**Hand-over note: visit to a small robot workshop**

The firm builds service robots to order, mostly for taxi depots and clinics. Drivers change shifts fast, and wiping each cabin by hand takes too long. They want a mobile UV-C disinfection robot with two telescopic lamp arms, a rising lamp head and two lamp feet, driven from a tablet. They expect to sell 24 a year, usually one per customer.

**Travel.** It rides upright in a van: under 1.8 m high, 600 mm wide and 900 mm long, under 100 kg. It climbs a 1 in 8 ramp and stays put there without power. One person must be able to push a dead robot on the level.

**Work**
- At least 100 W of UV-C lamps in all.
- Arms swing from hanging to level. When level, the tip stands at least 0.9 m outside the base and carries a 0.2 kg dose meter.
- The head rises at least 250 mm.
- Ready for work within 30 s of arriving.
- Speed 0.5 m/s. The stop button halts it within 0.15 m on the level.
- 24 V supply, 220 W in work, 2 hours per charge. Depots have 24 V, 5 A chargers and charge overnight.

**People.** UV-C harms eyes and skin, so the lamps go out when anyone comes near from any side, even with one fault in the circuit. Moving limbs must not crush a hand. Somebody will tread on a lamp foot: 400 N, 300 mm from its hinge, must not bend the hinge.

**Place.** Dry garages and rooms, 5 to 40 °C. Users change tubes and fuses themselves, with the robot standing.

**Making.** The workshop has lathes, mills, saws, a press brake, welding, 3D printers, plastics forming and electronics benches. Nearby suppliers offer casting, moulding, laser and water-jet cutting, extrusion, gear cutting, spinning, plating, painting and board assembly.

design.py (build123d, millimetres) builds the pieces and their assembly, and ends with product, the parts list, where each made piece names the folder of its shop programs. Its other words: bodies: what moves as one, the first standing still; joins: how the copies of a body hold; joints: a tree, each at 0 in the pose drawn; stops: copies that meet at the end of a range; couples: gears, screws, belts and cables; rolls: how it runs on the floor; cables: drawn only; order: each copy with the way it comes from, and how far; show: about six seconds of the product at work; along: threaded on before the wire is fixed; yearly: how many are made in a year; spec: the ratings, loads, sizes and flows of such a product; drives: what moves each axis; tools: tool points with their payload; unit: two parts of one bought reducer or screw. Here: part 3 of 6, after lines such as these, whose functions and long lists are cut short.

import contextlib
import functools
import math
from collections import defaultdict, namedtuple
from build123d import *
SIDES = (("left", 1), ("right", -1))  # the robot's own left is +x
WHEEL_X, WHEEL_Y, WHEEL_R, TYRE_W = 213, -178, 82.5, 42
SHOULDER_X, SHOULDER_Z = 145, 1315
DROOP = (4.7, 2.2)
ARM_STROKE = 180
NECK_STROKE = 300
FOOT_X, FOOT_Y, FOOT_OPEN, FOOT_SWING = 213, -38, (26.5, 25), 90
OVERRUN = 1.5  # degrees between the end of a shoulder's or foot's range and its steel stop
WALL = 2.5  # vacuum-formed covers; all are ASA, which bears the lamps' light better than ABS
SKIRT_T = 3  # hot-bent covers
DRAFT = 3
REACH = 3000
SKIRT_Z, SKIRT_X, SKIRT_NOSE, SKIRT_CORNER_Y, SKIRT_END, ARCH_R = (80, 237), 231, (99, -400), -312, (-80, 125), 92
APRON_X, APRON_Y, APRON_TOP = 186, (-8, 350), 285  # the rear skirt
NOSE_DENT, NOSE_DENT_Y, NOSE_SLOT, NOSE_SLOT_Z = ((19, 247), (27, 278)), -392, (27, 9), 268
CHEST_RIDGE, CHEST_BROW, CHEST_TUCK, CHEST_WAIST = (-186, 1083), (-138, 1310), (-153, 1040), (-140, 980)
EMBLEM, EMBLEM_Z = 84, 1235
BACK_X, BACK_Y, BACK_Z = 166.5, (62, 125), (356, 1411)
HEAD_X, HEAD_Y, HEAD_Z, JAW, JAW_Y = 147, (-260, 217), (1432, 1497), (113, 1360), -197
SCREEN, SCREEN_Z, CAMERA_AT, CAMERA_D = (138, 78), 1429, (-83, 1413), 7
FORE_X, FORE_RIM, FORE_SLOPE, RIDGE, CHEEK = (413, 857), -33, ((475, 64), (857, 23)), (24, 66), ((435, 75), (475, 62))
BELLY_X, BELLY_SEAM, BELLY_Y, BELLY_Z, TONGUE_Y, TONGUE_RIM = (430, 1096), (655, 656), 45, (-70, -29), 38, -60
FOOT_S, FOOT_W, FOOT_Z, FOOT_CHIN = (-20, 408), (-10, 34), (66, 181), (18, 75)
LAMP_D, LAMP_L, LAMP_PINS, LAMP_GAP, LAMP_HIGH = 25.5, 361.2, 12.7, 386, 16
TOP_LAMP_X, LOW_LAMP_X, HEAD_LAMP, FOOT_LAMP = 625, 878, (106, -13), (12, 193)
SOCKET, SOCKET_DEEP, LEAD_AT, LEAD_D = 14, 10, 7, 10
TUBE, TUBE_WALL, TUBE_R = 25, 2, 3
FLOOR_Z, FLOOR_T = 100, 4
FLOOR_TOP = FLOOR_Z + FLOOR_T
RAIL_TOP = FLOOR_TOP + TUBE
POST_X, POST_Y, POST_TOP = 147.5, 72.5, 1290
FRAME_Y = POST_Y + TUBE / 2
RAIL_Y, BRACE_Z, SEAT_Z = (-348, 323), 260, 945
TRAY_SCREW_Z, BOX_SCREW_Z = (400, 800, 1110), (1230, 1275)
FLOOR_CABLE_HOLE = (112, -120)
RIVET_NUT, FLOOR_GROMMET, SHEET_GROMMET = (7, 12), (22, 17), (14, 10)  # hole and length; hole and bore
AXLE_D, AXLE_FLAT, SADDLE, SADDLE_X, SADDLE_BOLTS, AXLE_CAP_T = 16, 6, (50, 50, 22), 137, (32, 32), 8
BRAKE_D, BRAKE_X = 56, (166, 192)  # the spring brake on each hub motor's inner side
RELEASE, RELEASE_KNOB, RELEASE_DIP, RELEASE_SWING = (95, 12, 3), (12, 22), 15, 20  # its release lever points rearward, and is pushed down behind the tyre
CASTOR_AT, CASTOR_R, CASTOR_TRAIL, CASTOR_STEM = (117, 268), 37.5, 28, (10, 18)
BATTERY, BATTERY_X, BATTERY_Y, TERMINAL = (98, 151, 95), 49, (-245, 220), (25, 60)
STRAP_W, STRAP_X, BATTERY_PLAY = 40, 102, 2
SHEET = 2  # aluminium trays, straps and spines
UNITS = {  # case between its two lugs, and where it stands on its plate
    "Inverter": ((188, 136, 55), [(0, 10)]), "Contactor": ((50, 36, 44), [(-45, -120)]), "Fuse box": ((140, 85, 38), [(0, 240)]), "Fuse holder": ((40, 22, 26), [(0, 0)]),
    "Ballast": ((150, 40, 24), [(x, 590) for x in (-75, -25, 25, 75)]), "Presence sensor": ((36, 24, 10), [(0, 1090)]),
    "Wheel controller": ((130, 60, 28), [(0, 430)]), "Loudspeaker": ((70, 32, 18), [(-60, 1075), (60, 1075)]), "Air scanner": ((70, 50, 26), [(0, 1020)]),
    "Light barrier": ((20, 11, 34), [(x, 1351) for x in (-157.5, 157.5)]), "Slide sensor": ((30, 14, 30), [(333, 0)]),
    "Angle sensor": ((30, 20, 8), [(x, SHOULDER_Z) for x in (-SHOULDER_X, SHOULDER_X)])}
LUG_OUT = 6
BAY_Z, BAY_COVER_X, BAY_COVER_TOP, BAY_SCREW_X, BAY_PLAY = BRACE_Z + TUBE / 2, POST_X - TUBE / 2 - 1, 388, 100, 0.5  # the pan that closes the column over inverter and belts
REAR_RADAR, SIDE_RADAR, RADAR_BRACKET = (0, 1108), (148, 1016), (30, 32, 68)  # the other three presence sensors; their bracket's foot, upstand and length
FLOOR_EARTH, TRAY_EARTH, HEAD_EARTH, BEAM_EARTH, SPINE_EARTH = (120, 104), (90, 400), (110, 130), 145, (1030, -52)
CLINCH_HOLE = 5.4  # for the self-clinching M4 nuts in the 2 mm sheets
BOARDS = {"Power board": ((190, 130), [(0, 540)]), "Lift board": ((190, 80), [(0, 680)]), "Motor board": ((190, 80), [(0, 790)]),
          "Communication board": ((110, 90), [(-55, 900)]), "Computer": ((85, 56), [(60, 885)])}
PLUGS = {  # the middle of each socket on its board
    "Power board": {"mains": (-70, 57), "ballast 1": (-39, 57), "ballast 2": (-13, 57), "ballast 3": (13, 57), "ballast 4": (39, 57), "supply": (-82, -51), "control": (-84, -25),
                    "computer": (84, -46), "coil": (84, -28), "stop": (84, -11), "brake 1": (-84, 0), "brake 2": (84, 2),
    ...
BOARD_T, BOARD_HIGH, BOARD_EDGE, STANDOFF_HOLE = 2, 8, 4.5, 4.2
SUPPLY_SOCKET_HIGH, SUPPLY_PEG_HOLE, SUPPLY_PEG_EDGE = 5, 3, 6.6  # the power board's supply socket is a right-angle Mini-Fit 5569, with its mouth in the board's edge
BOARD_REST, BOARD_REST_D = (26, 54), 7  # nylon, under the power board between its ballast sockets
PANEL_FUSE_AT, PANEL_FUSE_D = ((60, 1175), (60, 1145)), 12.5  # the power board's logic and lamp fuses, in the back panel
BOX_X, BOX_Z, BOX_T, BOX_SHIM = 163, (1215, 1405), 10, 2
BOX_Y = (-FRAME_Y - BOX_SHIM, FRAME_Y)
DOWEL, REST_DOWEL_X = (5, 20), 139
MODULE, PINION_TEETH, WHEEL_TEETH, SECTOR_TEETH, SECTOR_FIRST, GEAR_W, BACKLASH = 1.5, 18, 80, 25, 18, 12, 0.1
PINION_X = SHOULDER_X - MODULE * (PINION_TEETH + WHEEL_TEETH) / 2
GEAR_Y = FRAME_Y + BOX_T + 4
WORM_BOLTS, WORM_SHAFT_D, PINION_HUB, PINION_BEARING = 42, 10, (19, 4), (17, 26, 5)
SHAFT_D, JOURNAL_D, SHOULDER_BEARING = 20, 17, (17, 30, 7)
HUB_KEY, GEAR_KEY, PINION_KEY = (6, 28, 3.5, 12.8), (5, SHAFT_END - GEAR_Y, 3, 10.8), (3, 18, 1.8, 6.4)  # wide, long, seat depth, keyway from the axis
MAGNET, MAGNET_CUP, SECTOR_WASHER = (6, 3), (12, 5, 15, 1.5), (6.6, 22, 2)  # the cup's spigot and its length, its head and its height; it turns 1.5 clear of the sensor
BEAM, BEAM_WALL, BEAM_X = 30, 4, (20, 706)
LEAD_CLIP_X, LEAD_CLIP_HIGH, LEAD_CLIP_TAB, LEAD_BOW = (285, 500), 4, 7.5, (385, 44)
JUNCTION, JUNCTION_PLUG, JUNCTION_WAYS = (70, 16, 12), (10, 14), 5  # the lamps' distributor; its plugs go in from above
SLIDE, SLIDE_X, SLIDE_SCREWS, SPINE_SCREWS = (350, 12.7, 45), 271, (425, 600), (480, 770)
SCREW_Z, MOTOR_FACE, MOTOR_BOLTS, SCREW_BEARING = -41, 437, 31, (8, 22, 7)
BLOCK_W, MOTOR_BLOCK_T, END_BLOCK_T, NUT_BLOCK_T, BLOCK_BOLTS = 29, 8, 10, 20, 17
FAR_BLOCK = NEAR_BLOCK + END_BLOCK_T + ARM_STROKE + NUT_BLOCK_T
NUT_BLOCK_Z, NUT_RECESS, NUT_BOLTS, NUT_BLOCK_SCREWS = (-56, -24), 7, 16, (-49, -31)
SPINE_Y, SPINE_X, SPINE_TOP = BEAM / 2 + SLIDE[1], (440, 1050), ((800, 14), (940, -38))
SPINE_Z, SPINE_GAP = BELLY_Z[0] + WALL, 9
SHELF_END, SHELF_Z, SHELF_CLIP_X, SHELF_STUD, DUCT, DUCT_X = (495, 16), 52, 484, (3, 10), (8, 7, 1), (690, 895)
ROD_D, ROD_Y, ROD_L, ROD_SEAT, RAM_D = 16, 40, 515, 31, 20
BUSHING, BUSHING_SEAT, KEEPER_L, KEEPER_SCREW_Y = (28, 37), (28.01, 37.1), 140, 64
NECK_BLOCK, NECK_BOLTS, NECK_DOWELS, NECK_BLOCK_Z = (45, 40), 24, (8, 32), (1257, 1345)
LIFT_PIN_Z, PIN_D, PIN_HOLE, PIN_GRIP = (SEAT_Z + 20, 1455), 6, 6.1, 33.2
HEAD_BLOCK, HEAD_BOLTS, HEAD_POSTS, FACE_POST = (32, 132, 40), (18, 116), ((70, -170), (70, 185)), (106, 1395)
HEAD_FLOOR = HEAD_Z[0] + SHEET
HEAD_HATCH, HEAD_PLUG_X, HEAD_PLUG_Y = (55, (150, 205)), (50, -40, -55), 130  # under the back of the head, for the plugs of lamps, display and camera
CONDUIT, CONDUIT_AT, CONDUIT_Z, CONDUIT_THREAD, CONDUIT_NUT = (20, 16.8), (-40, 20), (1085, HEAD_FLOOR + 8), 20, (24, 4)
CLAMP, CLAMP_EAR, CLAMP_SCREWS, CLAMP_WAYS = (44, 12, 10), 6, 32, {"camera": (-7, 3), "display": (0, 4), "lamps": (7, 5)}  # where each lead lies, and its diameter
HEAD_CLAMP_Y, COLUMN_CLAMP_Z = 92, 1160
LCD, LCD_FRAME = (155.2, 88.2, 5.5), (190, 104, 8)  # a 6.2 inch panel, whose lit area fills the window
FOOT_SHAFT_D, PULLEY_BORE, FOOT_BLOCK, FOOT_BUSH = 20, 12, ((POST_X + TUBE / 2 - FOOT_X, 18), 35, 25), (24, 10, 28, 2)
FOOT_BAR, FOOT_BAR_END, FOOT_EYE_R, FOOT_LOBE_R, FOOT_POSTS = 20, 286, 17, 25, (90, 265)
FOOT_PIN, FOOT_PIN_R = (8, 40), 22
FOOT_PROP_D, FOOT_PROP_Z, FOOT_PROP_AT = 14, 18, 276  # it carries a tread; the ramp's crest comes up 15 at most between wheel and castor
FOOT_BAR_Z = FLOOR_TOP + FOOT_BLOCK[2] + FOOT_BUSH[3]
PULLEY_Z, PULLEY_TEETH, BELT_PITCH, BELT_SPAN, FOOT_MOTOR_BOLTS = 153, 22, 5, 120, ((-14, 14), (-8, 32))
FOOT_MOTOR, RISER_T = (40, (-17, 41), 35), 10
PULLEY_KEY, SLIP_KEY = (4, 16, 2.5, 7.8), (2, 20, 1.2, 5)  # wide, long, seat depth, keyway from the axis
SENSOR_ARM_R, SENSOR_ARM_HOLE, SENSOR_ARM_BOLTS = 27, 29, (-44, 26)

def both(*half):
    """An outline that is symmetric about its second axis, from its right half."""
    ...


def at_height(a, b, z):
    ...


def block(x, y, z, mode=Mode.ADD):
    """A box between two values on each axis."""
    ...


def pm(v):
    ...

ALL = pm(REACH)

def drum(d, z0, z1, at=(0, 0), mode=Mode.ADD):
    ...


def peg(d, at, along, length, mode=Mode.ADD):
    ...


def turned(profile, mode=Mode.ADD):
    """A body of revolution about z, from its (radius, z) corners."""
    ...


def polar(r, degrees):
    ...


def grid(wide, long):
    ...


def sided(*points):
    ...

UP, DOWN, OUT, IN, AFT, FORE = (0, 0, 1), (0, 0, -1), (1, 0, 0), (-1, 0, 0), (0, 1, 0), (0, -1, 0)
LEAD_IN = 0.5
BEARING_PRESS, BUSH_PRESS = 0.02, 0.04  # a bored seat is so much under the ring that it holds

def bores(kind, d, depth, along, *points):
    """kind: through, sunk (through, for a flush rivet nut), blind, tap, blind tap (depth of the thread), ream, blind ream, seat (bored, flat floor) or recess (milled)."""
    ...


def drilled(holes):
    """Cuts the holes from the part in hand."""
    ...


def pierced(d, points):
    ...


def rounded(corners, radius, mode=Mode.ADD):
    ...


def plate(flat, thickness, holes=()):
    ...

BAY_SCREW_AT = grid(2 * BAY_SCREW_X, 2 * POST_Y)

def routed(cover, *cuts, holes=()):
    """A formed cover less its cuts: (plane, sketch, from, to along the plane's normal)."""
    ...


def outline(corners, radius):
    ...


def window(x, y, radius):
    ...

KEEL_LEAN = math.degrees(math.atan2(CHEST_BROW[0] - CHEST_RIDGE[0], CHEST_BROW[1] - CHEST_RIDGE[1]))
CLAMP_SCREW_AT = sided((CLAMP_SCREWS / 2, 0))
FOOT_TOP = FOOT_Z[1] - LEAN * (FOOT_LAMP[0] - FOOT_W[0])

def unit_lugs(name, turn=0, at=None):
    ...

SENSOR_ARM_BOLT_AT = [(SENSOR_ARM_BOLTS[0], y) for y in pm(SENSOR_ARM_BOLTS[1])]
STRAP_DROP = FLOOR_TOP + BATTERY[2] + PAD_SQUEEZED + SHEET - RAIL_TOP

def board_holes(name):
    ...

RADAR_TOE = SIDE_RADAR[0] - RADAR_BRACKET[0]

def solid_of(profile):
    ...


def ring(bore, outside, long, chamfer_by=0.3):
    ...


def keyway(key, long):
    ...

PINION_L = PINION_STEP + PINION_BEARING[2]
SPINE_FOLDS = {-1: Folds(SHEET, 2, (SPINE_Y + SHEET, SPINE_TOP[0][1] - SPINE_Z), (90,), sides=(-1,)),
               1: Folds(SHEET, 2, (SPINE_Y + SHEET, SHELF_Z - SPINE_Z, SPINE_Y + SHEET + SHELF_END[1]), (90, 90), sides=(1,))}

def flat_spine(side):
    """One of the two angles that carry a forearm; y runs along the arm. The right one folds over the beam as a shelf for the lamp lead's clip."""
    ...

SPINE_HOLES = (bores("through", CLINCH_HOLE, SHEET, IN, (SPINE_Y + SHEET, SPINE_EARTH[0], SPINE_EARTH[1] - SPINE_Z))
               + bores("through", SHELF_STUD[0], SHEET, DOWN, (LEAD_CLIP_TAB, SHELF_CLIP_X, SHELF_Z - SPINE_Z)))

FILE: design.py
def make_right_spine():
    return routed(SPINE_FOLDS[1].fold(flat_spine(1)), holes=SPINE_HOLES)


def make_left_spine():
    return SPINE_FOLDS[-1].fold(flat_spine(-1))


# ================================================================ neck
NECK_TOP, ROD_Z = NECK_BLOCK[1], HEAD_FLOOR + ROD_SEAT - ROD_L
RAM_WAY = 33
NECK_BLOCK_HOLES = (bores("through", 22, NECK_TOP, DOWN, *((0, y, NECK_TOP) for y in pm(ROD_Y))) + bores("seat", *BUSHING_SEAT, DOWN, *((0, y, NECK_TOP) for y in pm(ROD_Y)))
                    + bores("recess", RAM_WAY, NECK_TOP, DOWN, (0, 0, NECK_TOP)) + bores("blind tap", 4, 10, DOWN, *((0, y, NECK_TOP) for y in pm(KEEPER_SCREW_Y)))
                    + [hole for end, way in zip(BOX_Y, (AFT, FORE)) for hole in bores("blind tap", 5, 12, way, *((x, end, NECK_TOP / 2) for x in pm(NECK_BOLTS / 2)))]
                    + [hole for end, way in zip(BOX_Y, (AFT, FORE)) for hole in bores("blind ream", DOWEL[0], DOWEL[1] / 2 + 2, way, *((0, end, z) for z in NECK_DOWELS))])
HEAD_BLOCK_HOLES = (bores("through", 6.6, HEAD_BLOCK[2], UP, *((0, y, 0) for y in pm(ROD_Y))) + bores("seat", ROD_D, ROD_SEAT, UP, *((0, y, 0) for y in pm(ROD_Y)))
                    + bores("through", RAM_D + 0.5, HEAD_BLOCK[2], UP, (0, 0, 0)) + bores("blind tap", 5, 12, UP, *((*at, 0) for at in grid(*HEAD_BOLTS)))
                    + bores("through", PIN_HOLE, HEAD_BLOCK[0], OUT, (-HEAD_BLOCK[0] / 2, 0, LIFT_PIN_Z[1] - HEAD_FLOOR)))


def make_neck_block():
    with BuildPart() as part:
        block(pm(NECK_BLOCK[0] / 2), BOX_Y, (0, NECK_TOP))
        drilled(NECK_BLOCK_HOLES)
    return part.part


def flat_bushing_keeper():
    with BuildSketch() as flat:
        RectangleRounded(NECK_BLOCK[0], KEEPER_L, 5)
        pierced(RAM_WAY + 1, [(0, 0)])
        pierced(22, [(0, y) for y in pm(ROD_Y)])
        pierced(4.5, [(0, y) for y in pm(KEEPER_SCREW_Y)])
    return flat.sketch


def make_bushing_keeper():
    return plate(flat_bushing_keeper(), SHEET)


def make_head_block():
    return plate(Rectangle(*HEAD_BLOCK[:2]), HEAD_BLOCK[2], HEAD_BLOCK_HOLES)


PIN_L, PIN_GROOVE = PIN_GRIP + 7, (5, 0.8)  # grooves for DIN 6799 clips of size 5


def make_lift_pin():
    with BuildPart() as part:
        drum(PIN_D, *pm(PIN_L / 2))
        chamfer(part.edges().filter_by(GeomType.CIRCLE), LEAD_IN)
        for way in (1, -1):
            sides = way * PIN_GRIP / 2, way * (PIN_GRIP / 2 + PIN_GROOVE[1])
            drum(PIN_D, *sides, mode=Mode.SUBTRACT)
            drum(PIN_GROOVE[0], *sides)
    return part.part


# ================================================================ feet
FOOT_BLOCK_HOLES = bores("ream", FOOT_BUSH[0], FOOT_BLOCK[2], DOWN, (0, 0, FOOT_BLOCK[2])) + bores("ream", FOOT_PIN[0], FOOT_BLOCK[2], DOWN, (-FOOT_PIN_R, 0, FOOT_BLOCK[2]))
FOOT_BAR_HOLES = (bores("ream", FOOT_SHAFT_D, FOOT_BAR, UP, (0, 0, 0)) + bores("through", 4.5, FOOT_BAR, OUT, *((-FOOT_BAR / 2, y, FOOT_BAR / 2) for y in FOOT_POSTS))
                  + bores("tap", 6, FOOT_EYE_R - 8, AFT, (0, -FOOT_EYE_R, FOOT_BAR / 2)) + bores("through", 6.6, FOOT_BAR, UP, (0, FOOT_PROP_AT, 0)))
FOOT_SHAFT_Z, FOOT_SHAFT_R, PULLEY_SEAT_R = (FLOOR_TOP - FOOT_BUSH[3] - 0.2, PULLEY_Z + 21), FOOT_SHAFT_D / 2 - 0.02, PULLEY_BORE / 2 - 0.02
FOOT_FLAT = FOOT_SHAFT_D / 2 - 1, FOOT_BAR_Z + 5  # from the axis, and where it begins
PULLEY_KEY_AT = PULLEY_BORE / 2 - PULLEY_KEY[2], (PULLEY_Z + FOOT_SHAFT_Z[1]) / 2  # its seat's floor from the axis, and its middle
FOOT_SHAFT_END = FOOT_SHAFT_Z[0] - 3
FOOT_SHAFT_HOLES = bores("blind ream", MAGNET_CUP[0], MAGNET_CUP[1] + 2, UP, (0, 0, FOOT_SHAFT_END))
FOOT_SHAFT_PROFILE = [(13, FOOT_SHAFT_END), (13, FOOT_SHAFT_Z[0]), (FOOT_SHAFT_R, FOOT_SHAFT_Z[0]), (FOOT_SHAFT_R, PULLEY_Z - LEAD_IN), (FOOT_SHAFT_R - LEAD_IN, PULLEY_Z),
                      (PULLEY_SEAT_R, PULLEY_Z), (PULLEY_SEAT_R, FOOT_SHAFT_Z[1] - LEAD_IN), (PULLEY_SEAT_R - LEAD_IN, FOOT_SHAFT_Z[1])]


def make_foot_block():
    with BuildPart() as part:
        block(FOOT_BLOCK[0], pm(FOOT_BLOCK[1] / 2), (0, FOOT_BLOCK[2]))
        drilled(FOOT_BLOCK_HOLES)
    return part.part


def flat_foot_spine():
    """Of the left foot; turned over, of the right. The stop pin runs in the notch between its two lobes."""
    with BuildSketch() as notch:
        Polygon((0, 0), *(polar(2 * FOOT_LOBE_R, 180 + turn) for turn in (-OVERRUN, FOOT_SWING / 2, FOOT_SWING + OVERRUN)), align=None)
        offset(amount=FOOT_PIN[0] / 2, kind=Kind.INTERSECTION)
    with BuildSketch() as flat:
        Circle(FOOT_LOBE_R)
        add(notch.sketch, mode=Mode.SUBTRACT)
        Circle(FOOT_EYE_R)
        Rectangle(FOOT_BAR, FOOT_BAR_END, align=(Align.CENTER, Align.MIN))
        fillet([v for v in flat.vertices() if 0 < v.Y < FOOT_LOBE_R and abs(abs(v.X) - FOOT_BAR / 2) < 0.1], 6)
    return flat.sketch


def make_foot_spine():
    return plate(flat_foot_spine(), FOOT_BAR, FOOT_BAR_HOLES)


def make_foot_shaft():
    """The spine's set screw bears on its flat; the pulley is keyed."""
    with BuildPart() as part:
        turned(solid_of(FOOT_SHAFT_PROFILE))
        block(ALL, (-FOOT_SHAFT_D, -FOOT_FLAT[0]), (FOOT_FLAT[1], REACH), Mode.SUBTRACT)
        with BuildSketch(Plane.XZ.offset(PULLEY_KEY_AT[0])), Locations((0, PULLEY_KEY_AT[1])):
            SlotOverall(PULLEY_KEY[1], PULLEY_KEY[0], rotation=90)
        extrude(amount=PULLEY_BORE, mode=Mode.SUBTRACT)
        drilled(FOOT_SHAFT_HOLES)
    return part.part


FOOT_MOTOR_HOLE_AT = [(x, y) for x in FOOT_MOTOR_BOLTS[0] for y in FOOT_MOTOR_BOLTS[1]]
RISER_HOLES = bores("through", 4.5, RISER_T, DOWN, *((*at, RISER_T) for at in FOOT_MOTOR_HOLE_AT))


def flat_motor_riser():
    """Brings the foot motor's gearbox up close under the belt."""
    return window(pm(FOOT_MOTOR[0] / 2), FOOT_MOTOR[1], 3)


def make_motor_riser():
    return plate(flat_motor_riser(), RISER_T, RISER_HOLES)


SENSOR_ARM_HOLES = bores("tap", 3, FLOOR_T, UP, *((*at, 0) for at in unit_lugs("Angle sensor", 90, [(0, 0)])))


def flat_sensor_arm():
    """Reaches out from under the floor plate, and holds the angle sensor 1.3 under the magnet in the foot's shaft."""
    (x, y), r = SENSOR_ARM_BOLTS, SENSOR_ARM_R
    with BuildSketch() as flat:
        Polygon(*[at[::-1] for at in both((r, 0), (r, x + 13), (y + 7, x + 7), (y + 7, x - 7))], align=None)
        fillet([v for v in flat.vertices() if v.X < 0], 3)
        Circle(r)
        pierced(SENSOR_ARM_HOLE, [(0, 0)])
        pierced(4.5, SENSOR_ARM_BOLT_AT)
    return flat.sketch


def make_sensor_arm():
    return plate(flat_sensor_arm(), FLOOR_T, SENSOR_ARM_HOLES)


# ================================================================ circuit boards
def board(name):
    with BuildSketch() as flat:
        Rectangle(*BOARDS[name][0])
        pierced(2.7 if name == "Computer" else 3.2, board_holes(name))
        if name == "Power board":
            pierced(SUPPLY_PEG_HOLE, [(SUPPLY_PEG_EDGE - BOARDS[name][0][0] / 2, PLUGS[name]["supply"][1])])
    return plate(flat.sketch, BOARD_T)


def make_board_rest():
    stem, head = STANDOFF_HOLE / 2 - 0.05, BOARD_REST_D / 2
    with BuildPart() as part:
        turned([(0, -3), (stem - 0.6, -3), (stem + 0.4, -0.5), (stem + 0.4, 0), (stem, 0), (stem, SHEET), (head, SHEET), (head, BOARD_HIGH), (0, BOARD_HIGH)])
        block(pm(0.6), pm(head), (-3, SHEET + 2), Mode.SUBTRACT)
    return part.part


def make_power_board():
    return board("Power board")


def make_motor_board():
    return board("Motor board")


def make_lift_board():
    return board("Lift board")


def make_communication_board():
    return board("Communication board")


# ================================================================ standard parts
SCREW_KINDS = {"Cap": "ISO4762", "Button": "ISO7380", "Pan": "ISO7045", "Tapping": "TAPPING", "Set": "ISO4026"}
SCREW_HEADS = {"Cap": {3: (5.5, 3), 4: (7, 4), 6: (10, 6)}, "Button": {4: (7.6, 2.2), 5: (9.5, 2.75), 6: (10.5, 3.3)}, "Pan": {2.5: (5, 2.1), 3: (5.6, 2.4)},
               "Tapping": {2.9: (5.5, 2.4), 4.2: (8, 3.5)}}
BEARING_SPLIT = {SHOULDER_BEARING: 21.2, PINION_BEARING: 19.9, SCREW_BEARING: 12.5}


def hexagon(across_flats, z0, z1, mode=Mode.ADD):
    with BuildSketch(Plane.XY.offset(z0)) as section:
        RegularPolygon(across_flats / 2, 6, major_radius=False)
    extrude(section.sketch, amount=z1 - z0, mode=mode)


def screw_size(name):
    """Kind, diameter and length from a name such as Cap screw M4x12."""
    kind, _, size = name.split()
    return kind, *map(float, size.lstrip("M").split("x"))


def make_screw(name):
    kind, d, long = screw_size(name)
    r = d / 2
    tip = [(0, -long), (0.1 * d, -long), (r, 0.8 * d - long)] if kind == "Tapping" else [(0, -long), (0.8 * r, -long), (r, 0.1 * d - long)]
    across, high = SCREW_HEADS.get(kind, {}).get(d, (d, 0))
    rim = across / 2
    head = {"Set": [], "Cap": [(rim, 0), (rim, 0.9 * high), (0.9 * rim, high)], "Button": [(rim, 0), (rim, 0.15 * high), (0.8 * rim, 0.6 * high), (0.4 * rim, high)]}
    with BuildPart() as part:
        turned([*tip, (r, 0), *head.get(kind, [(rim, 0), (rim, 0.55 * high), (0.62 * rim, high)]), (0, high)])
        if kind in ("Pan", "Tapping"):
            for x, y in ((0.45 * d, 0.1 * d), (0.1 * d, 0.45 * d)):
                block(pm(x), pm(y), (0.45 * high, high), Mode.SUBTRACT)
        else:
            hexagon({"Cap": 0.8, "Button": 0.6, "Set": 0.5}[kind] * d, high - (0.5 if high != 2.2 else 0.35) * d * (0.75 if kind == "Button" else 1), high, Mode.SUBTRACT)
    return part.part


def make_dowel(d, long):
    with BuildPart() as part:
        drum(d, 0, long)
        chamfer(part.edges().filter_by(GeomType.CIRCLE), d / 10)
    return part.part


def make_box_shim():
    with BuildSketch() as flat:
        RectangleRounded(TUBE - 3, TUBE - 3, 2)
        with Locations((-TUBE / 2, 0)):
            SlotCenterToCenter(TUBE, 6, mode=Mode.SUBTRACT)
    return plate(flat.sketch, BOX_SHIM)


def make_castor_nut():
    with BuildPart() as part:
        hexagon(16, 0, 8.4)
        turned([(0, 8.4), (7.5, 8.4), (6.4, 11.4), (0, 11.4)])
        drum(CASTOR_STEM[0], 0, 11.4, mode=Mode.SUBTRACT)
    return part.part


def make_lock_nut():
    with BuildPart() as part:
        hexagon(5.5, 0, 2.4)
        turned([(0, 2.4), (2.6, 2.4), (2.2, 4), (0, 4)])
        drum(SHELF_STUD[0], 0, 4, mode=Mode.SUBTRACT)
    return part.part


def make_shelf_stud():
    """Its head is pressed in flush, so that the shelf is smooth where the lead's bow passes under it."""
    d, long = SHELF_STUD
    with BuildPart() as part:
        drum(d, 0, long)
        chamfer(part.edges().sort_by(Axis.Z)[-1], 0.35)
    return part.part


def make_clinch_nut():
    with BuildPart() as part:
        turned([(2, -0.9), (CLINCH_HOLE / 2, -0.9), (CLINCH_HOLE / 2, 0), (3.95, 0), (3.95, 2), (2, 2)])
    return part.part


TAG_END = (0, 13, 2)


def make_earth_tag():
    """A ring terminal with the toothed washer under it that bites through the coat, drawn as one"""
    with BuildPart() as part:
        drum(8, 0, LUG_T)
        block(pm(2), (0, 6), (0, LUG_T))
        block(pm(2), (5, TAG_END[1]), (0, 2 * TAG_END[2]))
        drum(4.3, 0, LUG_T, mode=Mode.SUBTRACT)
    return part.part


def make_lead_clip():
    """A P-clip, whose screw closes it on the lead; the lead runs along x."""
    with BuildPart() as part:
        block(pm(4), (-LEAD_CLIP_TAB - 3.5, 0), (0, LUG_T))
        peg(2 * LEAD_CLIP_HIGH, (-4, 0, LEAD_CLIP_HIGH), OUT, 8)
        peg(5, (-4, 0, LEAD_CLIP_HIGH), OUT, 8, Mode.SUBTRACT)
        drum(3.4, 0, LUG_T, (0, -LEAD_CLIP_TAB), Mode.SUBTRACT)
    return part.part


def make_lead_duct():
    wide, high, wall = DUCT
    with BuildPart() as part:
        block(DUCT_X, pm(wide / 2), (0, high))
        block(DUCT_X, pm(wide / 2 - wall), (wall, high - wall), Mode.SUBTRACT)
    return part.part


def make_cable_clamp():
    """A bar with a rubber-lined way for each of the head's leads, which run along y."""
    long, wide, high = CLAMP
    with BuildPart() as part:
        extrude(window(pm(long / 2), pm(wide / 2), 3), amount=CLAMP_EAR, dir=UP)
        block(pm(CLAMP_SCREWS / 2 - 4.5), pm(wide / 2), (0, high))
        for x, d in CLAMP_WAYS.values():
            peg(d, (x, -wide, high / 2), AFT, 2 * wide, Mode.SUBTRACT)
        drilled(bores("through", 4.5, CLAMP_EAR, UP, *((*at, 0) for at in CLAMP_SCREW_AT)))
    return part.part


def make_conduit():
    """The leads leave it over rounded lips."""
    with BuildPart() as part:
        drum(CONDUIT[0], *CONDUIT_Z)
        drum(CONDUIT[1], *CONDUIT_Z, mode=Mode.SUBTRACT)
        fillet(part.edges().filter_by(GeomType.CIRCLE).group_by(SortBy.RADIUS)[0], 1)
    return part.part


def make_conduit_nut():
    with BuildPart() as part:
        hexagon(CONDUIT_NUT[0], 0, CONDUIT_NUT[1])
        drum(CONDUIT[0], 0, CONDUIT_NUT[1], mode=Mode.SUBTRACT)
    return part.part


def make_clip():
    with BuildPart() as part:
        add(ring(PIN_GROOVE[0], 11, 0.7, 0))
        with BuildSketch():
            Polygon((0, -2.05), (1.6, -2.05), (6, -3.4), (6, 3.4), (1.6, 2.05), (0, 2.05), align=None)
        extrude(amount=1, mode=Mode.SUBTRACT)
    return part.part


def make_inner_ring(size):
    return ring(size[0], BEARING_SPLIT[size], size[2], 0)


def make_outer_ring(size):
    return ring(BEARING_SPLIT[size] + 0.5, *size[1:])


def make_key(key):
    """DIN 6885 A, lying along z on x = 0."""
    with BuildPart() as part:
        with BuildSketch(Plane.YZ):
            SlotOverall(key[1], key[0], rotation=90)
        extrude(amount=key[0])
    return part.part


def make_sector_key():
    """DIN 6885 B: square ends, so that all its length bears."""
    with BuildPart() as part:
        block((0, GEAR_KEY[0]), pm(GEAR_KEY[0] / 2), pm(GEAR_KEY[1] / 2))
    return part.part


def make_magnet():
    with BuildPart() as part:
        drum(MAGNET[0], 0, MAGNET[1])
        chamfer(part.edges().filter_by(GeomType.CIRCLE), 0.15)
    return part.part


PILLAR = BACK_Y[1] - SKIRT_T - FRAME_Y - SHEET


def make_pillar():
    with BuildPart() as part:
        hexagon(8, 0, PILLAR)
        drum(5, -8, 0)
        drum(5, PILLAR - 10, PILLAR, mode=Mode.SUBTRACT)
    return part.part


def make_rivet_nut():
    """Its head lies flush in a countersink; the fold behind the wall is left undrawn."""
    r, long = RIVET_NUT[0] / 2, RIVET_NUT[1]
    with BuildPart() as part:
        turned([(2.5, 0), (r + LEAD_IN, 0), (r, LEAD_IN), (r, long), (2.5, long)])
    return part.part


def make_grommet(size, plate_thickness):
    hole, bore, lip, top = size[0] / 2, size[1] / 2, size[0] / 2 + 1, plate_thickness
    with BuildPart() as part:
        turned([(bore, -2), (hole, -2), (lip, -0.8), (lip, 0), (hole, 0), (hole, top), (lip, top), (lip, top + 0.8), (hole, top + 2), (bore, top + 2)])
    return part.part


def make_flanged_bush():
    outside, (long, flange, thick) = FOOT_BUSH[0] + BUSH_PRESS, FOOT_BUSH[1:]
    with BuildPart() as part:
        turned([(FOOT_SHAFT_D / 2, -long), (outside / 2 - 0.4, -long), (outside / 2, 0.8 - long), (outside / 2, 0), (flange / 2, 0), (flange / 2, thick), (FOOT_SHAFT_D / 2, thick)])
    return part.part


def set_screw_hole(d, z, outside):
    peg(d, (0, 0, z), FORE, outside / 2, Mode.SUBTRACT)


def make_guide_rod():
    with BuildPart() as part:
        drum(ROD_D, 0, ROD_L)
        chamfer(part.edges().filter_by(GeomType.CIRCLE), LEAD_IN)
        drum(6, ROD_L - 14, ROD_L, mode=Mode.SUBTRACT)
    return part.part


# ================================================================ running gear
WHEEL_RIM, WHEEL_COVER = 60, (30, 36)


def make_hub_stator():
    """With the brake's can; z runs outward along the axle, whose flat looks down."""
    with BuildPart() as part:
        drum(AXLE_D, SADDLE_X - SADDLE[0] / 2 - WHEEL_X, 14)
        block(ALL, (-AXLE_D, -AXLE_FLAT), (-REACH, -TYRE_W / 2 - 4), Mode.SUBTRACT)
        drum(104, -11, 11)
        drum(BRAKE_D, *(x - WHEEL_X for x in BRAKE_X))
    return part.part


def make_brake_lever():
    """It turns a cam in the brake, which lifts the armature and opens a switch, and stays where it is put. z = 0 lies on the can."""
    (long, wide, thick), (knob, high) = RELEASE, RELEASE_KNOB
    with BuildPart() as part:
        with BuildSketch():
            with Locations((long / 2, 0)):
                SlotCenterToCenter(long, wide)
            Circle(AXLE_D - 1)
            pierced(AXLE_D + 0.1, [(0, 0)])
        extrude(amount=-thick)
        drum(knob, 0, high, (long, 0))
        fillet(part.edges().sort_by(Axis.Z)[-1], 3)
    return part.part


def make_hub_rotor():
    """Its polished rim and spoked cover stand proud of the tyre."""
    bore, (rim, dome) = AXLE_D / 2 + 0.05, WHEEL_COVER
    with BuildPart() as part:
        turned([(bore, -18), (52, -18), (56, -20), (WHEEL_RIM, -20), (WHEEL_RIM, rim), (52, rim), (51, rim - 2), (16, dome - 2), (12, dome), (0, dome),
                (0, 14.1), (bore, 14.1), (bore, 12), (53, 12), (53, -12), (bore, -12)])
        fillet(part.edges().filter_by(GeomType.CIRCLE).group_by(SortBy.RADIUS)[-1].sort_by(Axis.Z)[-1], 6)
        with BuildSketch(Plane.XY.offset(rim - 8)), PolarLocations(0, 6):
            add(outline([(22, -5), (46, -17), (46, 17), (22, 5)], 4))
        extrude(amount=dome, mode=Mode.SUBTRACT)
    return part.part


def make_tyre():
    with BuildPart() as part:
        with BuildSketch(Plane.XZ) as section:
            with Locations((WHEEL_RIM, 0)):
                Rectangle(WHEEL_R - WHEEL_RIM, TYRE_W, align=(Align.MIN, Align.CENTER))
            fillet(section.vertices().group_by(Axis.X)[-1], 12)
            pierced(2.5, [(WHEEL_R, z) for z in pm(6)])
        revolve(axis=Axis.Z)
    return part.part


def make_castor_stem():
    """The castors are."""
    r, top = CASTOR_STEM[0] / 2, FLOOR_Z + CASTOR_STEM[1]
    with BuildPart() as part:
        turned([(0, 81), (9, 81), (9, 83.9), (5, 83.9), (5, 88), (22, 88), (22, FLOOR_Z), (r, FLOOR_Z), (r, top - 1), (r - 1, top), (0, top)])
    return part.part


def make_castor_fork():
    with BuildPart() as part:
        with BuildSketch(Plane.YZ):
            rounded([(-20, 88), (22, 88), (CASTOR_TRAIL + 10, CASTOR_R - 9), (CASTOR_TRAIL - 8, CASTOR_R - 9)], 3)
        extrude(amount=16, both=True)
        block(pm(13), ALL, (0, 84), Mode.SUBTRACT)
        drum(10.1, 0, FLOOR_Z, mode=Mode.SUBTRACT)
        peg(8, (-16, CASTOR_TRAIL, CASTOR_R), OUT, 32)
    return part.part


def make_castor_wheel():
    with BuildPart() as part:
        add(ring(8.1, 2 * CASTOR_R, 25.6, 4))
    return part.part


# ================================================================ drives
WORM_BOX, WORM_CAN, WORM_DEEP = ((-45, 35), 60, 34), (42, 95, (-18, -22)), 11
SLIDE_MOTOR, SLIDE_SHAFT = (37, 75), (6, 21, 2.5)
COUPLING, COUPLING_X, LOCK_COLLAR, SCREW_D, NUT_FLANGE = (19, 24, 8.5), 450, (18, 9), SCREW_BEARING[0], (22, 3.5)
SCREW_ENDS = (COUPLING_X + COUPLING[1] - 8, FAR_BLOCK + END_BLOCK_T + LOCK_COLLAR[1] + 2)
FOOT_MOTOR_SHAFT, PULLEY_L, PULLEY_HUB, BELT, SLIP_HUB, SLIP_HUB_Z = 8, 21, 22, (9, 1.7), (28, 18), (-3, 28)
LIFT_MOTOR_X = 38
RAM_TUBE, RAM_NUT, RAM_TOP = (32, 422), (24, 75, 105), LIFT_PIN_Z[1] - LIFT_PIN_Z[0]  # the nut's diameter, underside and top, drawn in


def make_shoulder_motor():
    """z = 0 is its flange."""
    (along, wide, deep), (d, long, (x, z)) = WORM_BOX, WORM_CAN
    with BuildPart() as part:
        extrude(window(pm(wide / 2), along, 5), amount=-deep, dir=UP)
        peg(d, (x, along[0] + 30, z), FORE, long + 15)
        peg(d - 6, (x, along[0], z), FORE, long)
        drum(19.95, 0, 3)
        drum(WORM_SHAFT_D + 0.1, -25, 3, mode=Mode.SUBTRACT)
        for at in grid(WORM_BOLTS, WORM_BOLTS):
            drum(5, -WORM_DEEP, 0, at, Mode.SUBTRACT)
    return part.part


def make_shoulder_motor_shaft():
    end = GEAR_Y - FRAME_Y + PINION_L
    with BuildPart() as part:
        drum(WORM_SHAFT_D, -24.9, end)
        with Locations((WORM_SHAFT_D / 2 - PINION_KEY[2], 0, end - PINION_L / 2)):
            add(make_key(PINION_KEY))
    return part.part


def make_slide_motor():
    d, long = SLIDE_MOTOR
    with BuildPart() as part:
        turned([(0, -long), (15.5, -long), (17, 1.5 - long), (17, -59), (16.3, -58), (17, -57), (17, -27), (d / 2, -27), (d / 2, 0), (5.98, 0), (5.98, 6), (0, 6)])
        drum(SLIDE_SHAFT[0] + 0.1, -10, 6, mode=Mode.SUBTRACT)
        for y in pm(MOTOR_BOLTS / 2):
            drum(3, -5, 0, (0, y), Mode.SUBTRACT)
    return part.part


def flatted(d, z0, z1, flat, flat_from):
    with BuildPart() as part:
        drum(d, z0, z1)
        block(ALL, (-d, -flat), (flat_from, z1), Mode.SUBTRACT)
    return part.part


def make_slide_motor_shaft():
    return flatted(SLIDE_SHAFT[0], -9.9, *SLIDE_SHAFT[1:], 8)


COUPLING_SCREWS = (4, COUPLING[1] - 4)


def make_coupling():
    """Two hubs and the disc that slides between them, drawn as one"""
    d, long, hub = COUPLING
    with BuildPart() as part:
        turned([(SLIDE_SHAFT[0] / 2, 0), (d / 2, 0), (d / 2, hub), (d / 2 - 0.5, hub), (d / 2 - 0.5, long - hub), (d / 2, long - hub), (d / 2, long),
                (SCREW_D / 2, long), (SCREW_D / 2, long - hub), (SLIDE_SHAFT[0] / 2, long - hub)])
        for z in COUPLING_SCREWS:
            set_screw_hole(4, z, d)
    return part.part


def make_lock_collar():
    d, long = LOCK_COLLAR
    with BuildPart() as part:
        turned([(SCREW_D / 2, 0), (5.5, 0), (5.5, 1), (d / 2, 1), (d / 2, long), (SCREW_D / 2, long)])
        set_screw_hole(4, 5, d)
    return part.part


def make_lead_screw():
    with BuildPart() as part:
        drum(SCREW_D, *SCREW_ENDS)
        chamfer(part.edges().filter_by(GeomType.CIRCLE), LEAD_IN)
    return part.part


def make_lead_nut():
    with BuildPart() as part:
        drum(NUT_FLANGE[0], 0, NUT_FLANGE[1])
        drum(10.2, -11.5, 0)
        drum(SCREW_D + 0.1, -12, NUT_FLANGE[1], mode=Mode.SUBTRACT)
        for x in pm(NUT_BOLTS / 2):
            drum(3.4, 0, NUT_FLANGE[1], (x, 0), Mode.SUBTRACT)
    return part.part


SLIDE_WEB, RUNNER_WEB, SLIDE_BEAD = 1.2, 3, 12


def slide_member(start, *half):
    with BuildSketch(Plane.YZ.offset(start)) as section:
        Polygon(*[(y, z) for z, y in both(*half)], align=None)
    extrude(section.sketch, amount=SLIDE[0])


def make_slide_rail():
    """y = 0 lies on the beam. Two beads stiffen its web."""
    edge = SLIDE[2] / 2
    with BuildPart() as part:
        slide_member(SLIDE_X, (edge - 2, 0), (edge, 2), (edge, 9), (edge - 2, 11), (edge - 5, 11), (edge - 5, 9.6), (edge - 1.5, 8.6), (edge - 1.5, SLIDE_WEB + 1), (edge - 2.5, SLIDE_WEB),
                     (SLIDE_BEAD + 2, SLIDE_WEB), (SLIDE_BEAD + 1, SLIDE_WEB + 1.5), (SLIDE_BEAD - 1, SLIDE_WEB + 1.5), (SLIDE_BEAD - 2, SLIDE_WEB))
        drilled(bores("through", 4.5, SLIDE_WEB, AFT, *((x, 0, 0) for x in SLIDE_SCREWS)))
    return part.part

def make_slide_runner():
    """With its ball cages."""
    edge, back = SLIDE[2] / 2, SLIDE[1]
    with BuildPart() as part:
        slide_member(SLIDE_X + ARM_STROKE, (9, back - RUNNER_WEB), (9, 4.5), (edge - 1.55, 4.5), (edge - 1.55, 8.55), (edge - 5, 9.55), (12, 9.55), (12, back))
        drilled(bores("tap", 4, RUNNER_WEB, FORE, *((x, back, 0) for x in SPINE_SCREWS)) + bores("through", 9, RUNNER_WEB, FORE, (SLIDE_SCREWS[1], back, 0)))
    return part.part


def make_lift_actuator():
    """About its lower pin."""
    with BuildPart() as part:
        peg(20, (-12, 0, 0), OUT, 24)
        block(pm(12), pm(10), (0, 15))
        extrude(Plane.XY.offset(15) * window((-20, LIFT_MOTOR_X + 20), pm(20), 16), amount=45)
        drum(RAM_TUBE[0], 60, RAM_TUBE[1])
        drum(38, 60, 150, (LIFT_MOTOR_X, 0))
        drum(RAM_D + 0.1, RAM_NUT[1], RAM_TUBE[1], mode=Mode.SUBTRACT)
        drum(RAM_NUT[0] + 0.2, RAM_NUT[1], RAM_NUT[2] + NECK_STROKE, mode=Mode.SUBTRACT)
        peg(PIN_HOLE, (-12, 0, 0), OUT, 24, Mode.SUBTRACT)
    return part.part


def make_lift_ram():
    with BuildPart() as part:
        drum(RAM_D, RAM_NUT[1], RAM_TOP + 10)
        chamfer(part.edges().filter_by(GeomType.CIRCLE), 1)
        drum(*RAM_NUT)
        peg(PIN_HOLE, (-RAM_D, 0, RAM_TOP), OUT, 2 * RAM_D, Mode.SUBTRACT)
    return part.part


def make_foot_motor():
    wide, along, high = FOOT_MOTOR
    with BuildPart() as part:
        extrude(window(pm(wide / 2), along, 3), amount=high, dir=UP)
        peg(30, (5, along[1], high / 2), AFT, 62)
        drum(FOOT_MOTOR_SHAFT + 0.1, 10, high, mode=Mode.SUBTRACT)
        for at in FOOT_MOTOR_HOLE_AT:
            drum(4, 0, 9, at, Mode.SUBTRACT)
    return part.part


def make_foot_motor_shaft():
    low, end = (PULLEY_Z - FLOOR_TOP - RISER_T + z for z in SLIP_HUB_Z)
    with BuildPart() as part:
        drum(FOOT_MOTOR_SHAFT, 10.1, end)
        with Locations((FOOT_MOTOR_SHAFT / 2 - SLIP_KEY[2], 0, (low + end) / 2)):
            add(make_key(SLIP_KEY))
    return part.part


PULLEY_R = round(PULLEY_TEETH * BELT_PITCH / math.tau - 0.57, 2)
PULLEY_W, PULLEY_SCREW, SLIP_SCREW = BELT[0] + 3, 16.5, SLIP_HUB_Z[1] - 4


def toothed_rim():
    with BuildPart() as part:
        with BuildSketch():
            Circle(PULLEY_R)
            with PolarLocations(PULLEY_R - 0.5, PULLEY_TEETH):
                Circle(1.55, mode=Mode.SUBTRACT)
        extrude(amount=PULLEY_W)
        for z in (0, PULLEY_W - 1):
            drum(2 * PULLEY_R + 4, z, z + 1)
    return part.part


def make_foot_pulley():
    with BuildPart() as part:
        add(toothed_rim())
        drum(PULLEY_HUB, PULLEY_W, PULLEY_L)
        drum(PULLEY_BORE, 0, PULLEY_L, mode=Mode.SUBTRACT)
        keyway(PULLEY_KEY, PULLEY_L)
        set_screw_hole(4, PULLEY_SCREW, PULLEY_HUB)
    return part.part


def make_motor_pulley():
    """A nut and disc springs press it between the two linings of its slip hub; drawn as one"""
    (disc, neck), (low, top) = SLIP_HUB, SLIP_HUB_Z
    with BuildPart() as part:
        add(toothed_rim())
        drum(disc, low, 0)
        turned([(0, PULLEY_W), (disc / 2, PULLEY_W), (disc / 2, PULLEY_W + 2.5), (neck / 2, PULLEY_W + 4), (neck / 2, top), (0, top)])
        hexagon(neck + 6, PULLEY_W + 4, PULLEY_W + 8)
        drum(FOOT_MOTOR_SHAFT, low, top, mode=Mode.SUBTRACT)
        with Locations((0, 0, low)):
            keyway(SLIP_KEY, top - low)
        set_screw_hole(4, SLIP_SCREW, neck)
    return part.part


def make_belt():
    """Its back, from the foot's pulley to the motor's at -x; the teeth are left off"""
    with BuildSketch() as loop, Locations((-BELT_SPAN / 2, 0)):
        SlotCenterToCenter(BELT_SPAN, 2 * (PULLEY_R + BELT[1]))
        SlotCenterToCenter(BELT_SPAN, 2 * PULLEY_R, mode=Mode.SUBTRACT)
    return plate(loop.sketch, BELT[0])


# ================================================================ electrics
LUG_T, HOLDER_L, CAP_L, DEVICE_DEEP = 2, 12, 14, 26
SOCKET_X = [JUNCTION[0] * ((k + 0.5) / JUNCTION_WAYS - 0.5) for k in range(JUNCTION_WAYS)]


def make_battery():
    with BuildPart() as part:
        extrude(window(pm(BATTERY[0] / 2), pm(BATTERY[1] / 2), 3), amount=BATTERY[2], dir=UP)
        fillet(part.edges().group_by(Axis.Z)[-1], 2)
        for x in pm(TERMINAL[0]):
            block((x - 3.15, x + 3.15), (TERMINAL[1] - 0.4, TERMINAL[1] + 0.4), (BATTERY[2], BATTERY[2] + 6))
    return part.part


def make_unit(name, screw, fins=0):
    """A case between two screw lugs."""
    long, wide, high = UNITS[name][0]
    with BuildPart() as part:
        with BuildSketch():
            RectangleRounded(long + 4 * LUG_OUT, min(14, wide - 4), 3)
            pierced(screw + 0.5, sided((long / 2 + LUG_OUT, 0)))
        extrude(amount=LUG_T)
        extrude(window(pm(long / 2), pm(wide / 2), 1.5), amount=high, dir=UP)
        if fins:
            with Locations((0, 0, high)), GridLocations(0, wide / (fins + 1), 1, fins):
                Box(long * 0.6, 4, 8, mode=Mode.SUBTRACT)
    return part.part


def make_lamp_junction():
    """With its plugs, drawn as one"""
    wide, high = JUNCTION_PLUG
    with BuildPart() as part:
        add(slab(JUNCTION))
        with BuildSketch(Plane.XY.offset(JUNCTION[2])), Locations(*((x, 0) for x in SOCKET_X)):
            RectangleRounded(wide, wide, 2)
        extrude(amount=high)
    return part.part


def make_computer():
    with BuildPart() as part:
        add(board("Computer"))
        block((-22, 8), pm(15), (BOARD_T, 10))
        for y in (-17, 1):
            block((25, 42), (y, y + 15), (BOARD_T, 15))
    return part.part


def panel_device(*face):
    """M22 x 1.5 through a 22.5 hole, with its terminals behind."""
    with BuildPart() as part:
        turned([(0, -11), (11, -11), (11, 0), (14.5, 0), (14.5, 4), *face])
        block(pm(7.5), pm(7.5), (-DEVICE_DEEP, -11))
    return part.part


def make_stop_button():
    return panel_device((9, 6), (9, 14), (20, 16), (20, 22), (12, 27), (0, 28))


def make_main_switch():
    with BuildPart() as part:
        add(panel_device((11, 7), (0, 7)))
        block(pm(3), pm(13), (7, 20))
    return part.part


def make_panel_fuse_holder():
    """Its cap draws the fuse out with it. The tongues that snap behind the panel are left undrawn."""
    r = PANEL_FUSE_D / 2
    with BuildPart() as part:
        turned([(0, -32), (r, -32), (r, 0), (8, 0), (8, 2), (7, 2), (7, 9), (0, 9)])
        block(pm(0.6), pm(5), (8, 9), Mode.SUBTRACT)
    return part.part


def make_charge_socket():
    return panel_device((9.6, 5), (9.6, 1), (0, 1))


def make_panel_nut():
    with BuildPart() as part:
        hexagon(27, 0, 5)
        drum(22, 0, 5, mode=Mode.SUBTRACT)
    return part.part


def slab(size, radius=1):
    return plate(window(pm(size[0] / 2), pm(size[1] / 2), radius), size[2])


def make_camera():
    with BuildPart() as part:
        turned([(0, -30), (CAMERA_D / 2, -30), (CAMERA_D / 2, 0), (2.2, 0), (1.5, -0.8), (0, -0.8)])
    return part.part


def make_range_sensor():
    with BuildPart() as part:
        extrude(window(*(pm(v / 2 - 0.05) for v in NOSE_SLOT), 2), amount=-8, dir=UP)
        block(pm(20), pm(7), (-18, -8))
        for x in pm(6):
            drum(5, -0.8, 0, (x, 0), Mode.SUBTRACT)
    return part.part


def make_lamp_glass():
    with BuildPart() as part:
        peg(LAMP_D, (CAP_L - LAMP_L / 2, 0, 0), OUT, LAMP_L - 2 * CAP_L)
        peg(LAMP_D - 2, (CAP_L + 1 - LAMP_L / 2, 0, 0), OUT, LAMP_L - 2 * CAP_L - 2, Mode.SUBTRACT)
    return part.part


def make_lamp_cap():
    """Caps and holders are drawn from the face of their lug."""
    face = (LAMP_GAP - LAMP_L) / 2
    with BuildPart() as part:
        peg(LAMP_D, (face, 0, 0), OUT, CAP_L)
        for y in pm(LAMP_PINS / 2):
            peg(2.4, (face, y, 0), IN, 7)
    return part.part


def make_lamp_holder():
    """The pins go in by the slot, and a quarter turn locks them in the ring."""
    with BuildPart() as part:
        peg(25, (0, 0, 0), OUT, HOLDER_L)
        block((-SOCKET_DEEP, 0), pm(SOCKET / 2), pm(SOCKET / 2))
        peg(LAMP_PINS + 2.45, (HOLDER_L, 0, 0), IN, 8, Mode.SUBTRACT)
        peg(LAMP_PINS - 2.45, (HOLDER_L, 0, 0), IN, 8)
        for y, z in ((y, z) for y in pm(LAMP_PINS / 2 + 1.25) for z in pm(1.3)):  # detents on the contact springs
            peg(1.1, (HOLDER_L - 8, y, z), OUT, 7)
        block((HOLDER_L - 8, HOLDER_L), pm(1.4), (-LAMP_PINS / 2, 13), Mode.SUBTRACT)
    return part.part


# ================================================================ where the pieces go, in the order in which they are fitted
PLACES, BODIES, JOINS, STEPS = {}, {"frame": []}, [], [[]]


def listed(vector):
    return [round(v, 5) for v in vector]


def facing(at, z, x=None):
    return Plane(at, x_dir=x, z_dir=z).location


def last(name, back=0):
    return f"{name}-{len(PLACES[name]) - back}"


def join(how, copies, *others):
    JOINS.extend([copy, other, how] for copy in copies for other in others)


class Link:
    """A frame on one body, in which pieces are placed and their ways in are given."""

    def __init__(self, body, frame=Location()):
        self.body, self.frame = body, frame

    def __mul__(self, place):
        return Link(self.body, self.frame * place)

    def on(self, body):
        return Link(body, self.frame)

    def point(self, at):
        return listed((self.frame * Pos(*at)).position)

    def way(self, vector):
        return listed((self.frame * Pos(*vector)).position - self.frame.position)

    def place(self, name, *places):
        copies = []
        for place in places or [Location()]:
            PLACES.setdefault(name, []).append(self.frame * place)
            copies.append(last(name))
        BODIES.setdefault(self.body, []).extend(copies)
        return copies

    def step(self, copies, *moves, **words):
        """moves: from its place outward."""
        moves = [Vector(self.way(move)) for move in moves]
        if len(moves) == 1:
            words.update({"from": listed(moves[0].normalized()), "travel": round(moves[0].length, 1)})
        elif moves:
            words["path"] = [listed(move) for move in moves]
        STEPS[-1].append({"put": copies, **words})
        return copies

    def fit(self, name, move, *places, **joins):
        copies = self.step(self.place(name, *places), *([move] if move else []))
        for how, other in joins.items():
            join(how, copies, other)
        return copies

    def screw(self, name, out, *points, travel=0):
        """points: where the heads bear."""
        return self.fit(name, Vector(out) * (travel or screw_size(name)[2] + 2), *(facing(at, out) for at in points))

    def set_screw(self, name, out, axis_at, seat):
        """Its tip bears seat from the axis."""
        return self.screw(name, out, Vector(axis_at) + Vector(out) * (seat + screw_size(name)[2]))

    @contextlib.contextmanager
    def aside(self, name, *moves):
        """What is fitted inside is built on the bench, and comes in as one."""
        STEPS.append([])
        yield
        steps = STEPS.pop()
        STEPS[-1].append({"group": name, "steps": steps})
        self.step(["@" + name], *moves)

    def bearing(self, kind, inner_body, seat, move):
        rings = self.step(self.place(f"{kind} outer ring") + self.on(inner_body).place(f"{kind} inner ring"), move)
        join("press", rings[:1], seat)
        return rings[1]


def handed(s, thick):
    """Turns a flat piece of the left side over for the right."""
    return Pos(0, 0, thick / 2) * Rot(90 - 90 * s, 0, 0) * Pos(0, 0, -thick / 2)


def level(z, points):
    return [(*at[:2], z) for at in points]


FRAME, HEAD = Link("frame"), Link("head")
FLOOR, FRONT, BACK = FRAME * Pos(0, 0, FLOOR_TOP), FRAME * facing((0, -FRAME_Y, 0), FORE, OUT), FRAME * facing((0, FRAME_Y, 0), AFT, IN)
SKIRT, APRON, BACK_PANEL = FRAME * facing((0, SKIRT_NOSE[1], 0), AFT, IN), FRAME * facing((0, APRON_Y[1], 0), FORE, OUT), FRAME * facing((0, BACK_Y[1], 0), FORE, OUT)
BOX_FRONT = FRONT * Pos(0, 0, BOX_SHIM)
SIDE_RADARS = [BACK * Pos(0, SIDE_RADAR[1], SHEET) * Rot(0, 0, turn) * Pos(RADAR_TOE, 0) for turn in (180, 0)]
ARMS = [Link(f"{side} arm", Rot(0, 0, 90 - 90 * s) * Pos(SHOULDER_X, 0, SHOULDER_Z) * Rot(0, droop, 0)) for (side, s), droop in zip(SIDES, DROOP)]
FOREARMS = [arm.on(f"{side} forearm") for (side, _), arm in zip(SIDES, ARMS)]
SHAFTS = [Link(arm.body, facing(arm.point((0, 0, 0)), AFT, arm.way(OUT))) for arm in ARMS]
PINIONS = [Link(f"{side} pinion", facing((s * PINION_X, FRAME_Y, SHOULDER_Z), AFT, OUT) * Rot(0, 0, (180 - s * droop * WHEEL_TEETH) / PINION_TEETH)) for (side, s), droop in zip(SIDES, DROOP)]
FEET = [Link(f"{side} foot", Pos(s * FOOT_X, FOOT_Y) * Rot(0, 0, -s * angle)) for (side, s), angle in zip(SIDES, FOOT_OPEN)]
WELLS = [FRAME * Rot(0, 0, 90 - 90 * s) for _, s in SIDES]
HINGES = [FRAME * Pos(s * FOOT_X, FOOT_Y) * Rot(0, 0, 90 - 90 * s) for _, s in SIDES]
LAMP_ENDS = Pos(-LAMP_GAP / 2, 0), Pos(LAMP_GAP / 2, 0) * Rot(0, 0, 180)
TOP_LAMPS = [arm * Pos(TOP_LAMP_X, 0, RIDGE[1] + LAMP_HIGH) for arm in FOREARMS]
LOW_LAMPS = [arm * Pos(LOW_LAMP_X, 0, BELLY_Z[0] - LAMP_HIGH) * Rot(180, 0, 0) for arm in FOREARMS]
HEAD_LAMPS = [HEAD * Pos(s * HEAD_LAMP[0], HEAD_LAMP[1], HEAD_Z[1] + LAMP_HIGH) * Rot(0, 0, 90) for _, s in SIDES]
FOOT_LAMPS = [foot * Pos(s * FOOT_LAMP[0], FOOT_LAMP[1], FOOT_TOP) * Rot(0, s * DRAFT, 0) * Pos(0, 0, LAMP_HIGH) * Rot(0, 0, 90) for (_, s), foot in zip(SIDES, FEET)]
ARM_JUNCTION, HEAD_JUNCTION, FOOT_JUNCTION = (945, -17.5, SPINE_Z + SHEET), (HEAD_PLUG_X[0], HEAD_PLUG_Y, HEAD_FLOOR), (FOOT_W[1] - WALL - JUNCTION[1] / 2, 190, 90)
HEAD_CLAMP, COLUMN_CLAMP = HEAD * Pos(CONDUIT_AT[0], HEAD_CLAMP_Y, HEAD_FLOOR), FRAME * facing((CONDUIT_AT[0], -FRAME_Y, COLUMN_CLAMP_Z), AFT, OUT)
FUSE_FACE, STRAP_TOPS = BACK * Pos(0, 0, FLOOR_T), [FRAME * Pos(0, y, RAIL_TOP + STRAP_DROP) for y in BATTERY_Y]
BOX_INSIDES = [face * Rot(0, 180, 0) for face in (BOX_FRONT, BACK)]
KEEL = FRAME * Pos(0, at_height(CHEST_RIDGE, CHEST_BROW, EMBLEM_Z)[0], EMBLEM_Z) * Rot(-90 - KEEL_LEAN, 0, 0) * Pos(0, 0, WALL)
NOSE = FRAME * facing((0, NOSE_DENT_Y + 0.5, NOSE_SLOT_Z), FORE, OUT)
SCREEN_FRAME = HEAD * facing((0, HEAD_Y[0] + WALL + LCD_FRAME[2], SCREEN_Z), FORE, OUT)
EMBLEM_LIGHT = (90, 90, 5)
EARTHS = {"floor": FLOOR * Pos(*FLOOR_EARTH) * Rot(0, 0, 90), "ballasts": FRONT * Pos(*TRAY_EARTH, SHEET) * Rot(0, 0, 180), "boards": BACK * Pos(*TRAY_EARTH, SHEET) * Rot(0, 0, 180),
          "head": HEAD * Pos(*HEAD_EARTH, HEAD_FLOOR) * Rot(0, 0, 90), **{fore.body: fore * facing((SPINE_EARTH[0], -SPINE_Y, SPINE_EARTH[1]), AFT, DOWN) for fore in FOREARMS},
          **{arm.body: arm * Pos(BEAM_EARTH, 0, BEAM / 2) * Rot(0, 0, -90) for arm in ARMS}}
HOLDERS = defaultdict(list)
FOOT_ROLLS = [Rot(90 * s, 0, 0) for _, s in SIDES]  # under the deck's eave the holders open outward


def weld_frame():
    floor = FRAME.fit("Floor plate", None, Pos(0, 0, FLOOR_Z))[0]
    low, inner = FLOOR_TOP + TUBE / 2, TUBE / 2 - POST_X
    rails = FRAME.fit("Side rail", (0, 0, 30), *(facing((x, RAIL_Y[0], low), AFT, OUT) for x in pm(POST_X)), weld=floor)
    fences = [y + gap for y in BATTERY_Y for gap in pm((BATTERY[1] + TUBE) / 2 + BATTERY_PLAY)]
    join("weld", FRAME.fit("Cross rail", (0, 0, 30), *(facing((inner, y, low), OUT, FORE) for y in fences), weld=floor), *rails)
    posts = {(x, y): FRAME.fit("Upright", (0, 0, 30), Pos(x, y, RAIL_TOP) * Rot(0, 0, 180 * (y > 0)), weld=rail)[0] for x, rail in zip(pm(POST_X), rails) for y in pm(POST_Y)}
    ties = {x: FRAME.fit("Tie rail", (0, 0, 30), facing((x, TUBE / 2 - POST_Y, BRACE_Z), AFT, OUT)) for x in pm(POST_X)}
    for x, tie in ties.items():
        join("weld", tie, *(posts[x, y] for y in pm(POST_Y)))
    braces = {}
    for z, y in ((z, y) for z in (BRACE_Z, SEAT_Z - TUBE / 2) for y in pm(POST_Y)):
        braces[y, z], = FRAME.fit("Cross rail", (0, 0, 30), facing((inner, y, z), OUT, FORE if z == BRACE_Z else AFT))
        join("weld", [braces[y, z]], *(posts[x, y] for x in pm(POST_X)))
    BACK.fit("Fuse plate", (0, 0, 30), weld=braces[POST_Y, BRACE_Z])
    seat = FRAME.fit("Tie rail", (0, 0, 30), facing((0, TUBE / 2 - POST_Y, SEAT_Z - TUBE / 2), AFT, IN))
    join("weld", seat, last("Cross rail"), last("Cross rail", 1))
    FRAME.fit("Lift cheek", (0, 0, 30), *(facing((x, 0, LIFT_PIN_Z[0]), OUT, AFT) for x in (TUBE / 2, -TUBE / 2 - FLOOR_T)), weld=seat[0])
    FRAME.fit("Axle saddle", (0, 0, -30), *(Pos(x, WHEEL_Y, FLOOR_Z - SADDLE[2]) for x in pm(SADDLE_X)), weld=floor)
    for hinge, rail in zip(HINGES, rails[::-1]):
        join("weld", hinge.fit("Foot block", (0, 0, 30), Pos(0, 0, FLOOR_TOP), weld=floor), rail)
    for (x, y), upright in posts.items():
        out = math.copysign(1, y)
        FRAME.fit("Rivet nut", (0, out * 15, 0), *(facing((x, out * FRAME_Y, z), (0, -out, 0)) for z in TRAY_SCREW_Z + BOX_SCREW_Z), crimp=upright)
    for x, rail in zip(pm(POST_X), rails):
        FRAME.fit("Rivet nut", (0, 0, 15), *(facing((x, y, RAIL_TOP), DOWN) for y in BATTERY_Y), crimp=rail)  # set with a rivet-nut tool, like those above
        FRAME.fit("Rivet nut", (0, 0, 15), facing((x, 0, BRACE_Z + TUBE / 2), DOWN), crimp=ties[x][0])
    for x, y in BAY_SCREW_AT:
        FRAME.fit("Rivet nut", (0, 0, 15), facing((x, y, BAY_Z), DOWN), crimp=braces[y, BRACE_Z])
    FRAME.fit("Rivet nut", (0, 0, -15), Pos(0, 0, SEAT_Z - TUBE), crimp=seat[0])
    FRAME.fit("Floor grommet", (0, 0, 10), *(Pos(*at, FLOOR_Z) for at in sided(FLOOR_CABLE_HOLE)), snap=floor)


def fit_wheel(side, s):
    saddle = FRAME * Pos(s * SADDLE_X, WHEEL_Y)
    hub = FRAME * facing((s * WHEEL_X, WHEEL_Y, WHEEL_R), (s, 0, 0), (0, s, 0))
    wheel = hub.on(f"{side} wheel")
    lever = FRAME.on(f"{side} brake lever").place("Brake lever", facing((s * BRAKE_X[0], WHEEL_Y, WHEEL_R), (s, 0, 0), (0, *polar(1, -RELEASE_DIP))))
    FRAME.step(hub.place("Hub motor stator") + lever + wheel.place("Hub motor rotor") + wheel.place("Tyre"), (0, 0, -100))
    cap = WHEEL_R - AXLE_FLAT - AXLE_CAP_T
    saddle.fit("Axle cap", (0, 0, -30), Pos(0, 0, cap))
    saddle.screw("Cap screw M6x20", DOWN, *level(cap, grid(*SADDLE_BOLTS)))
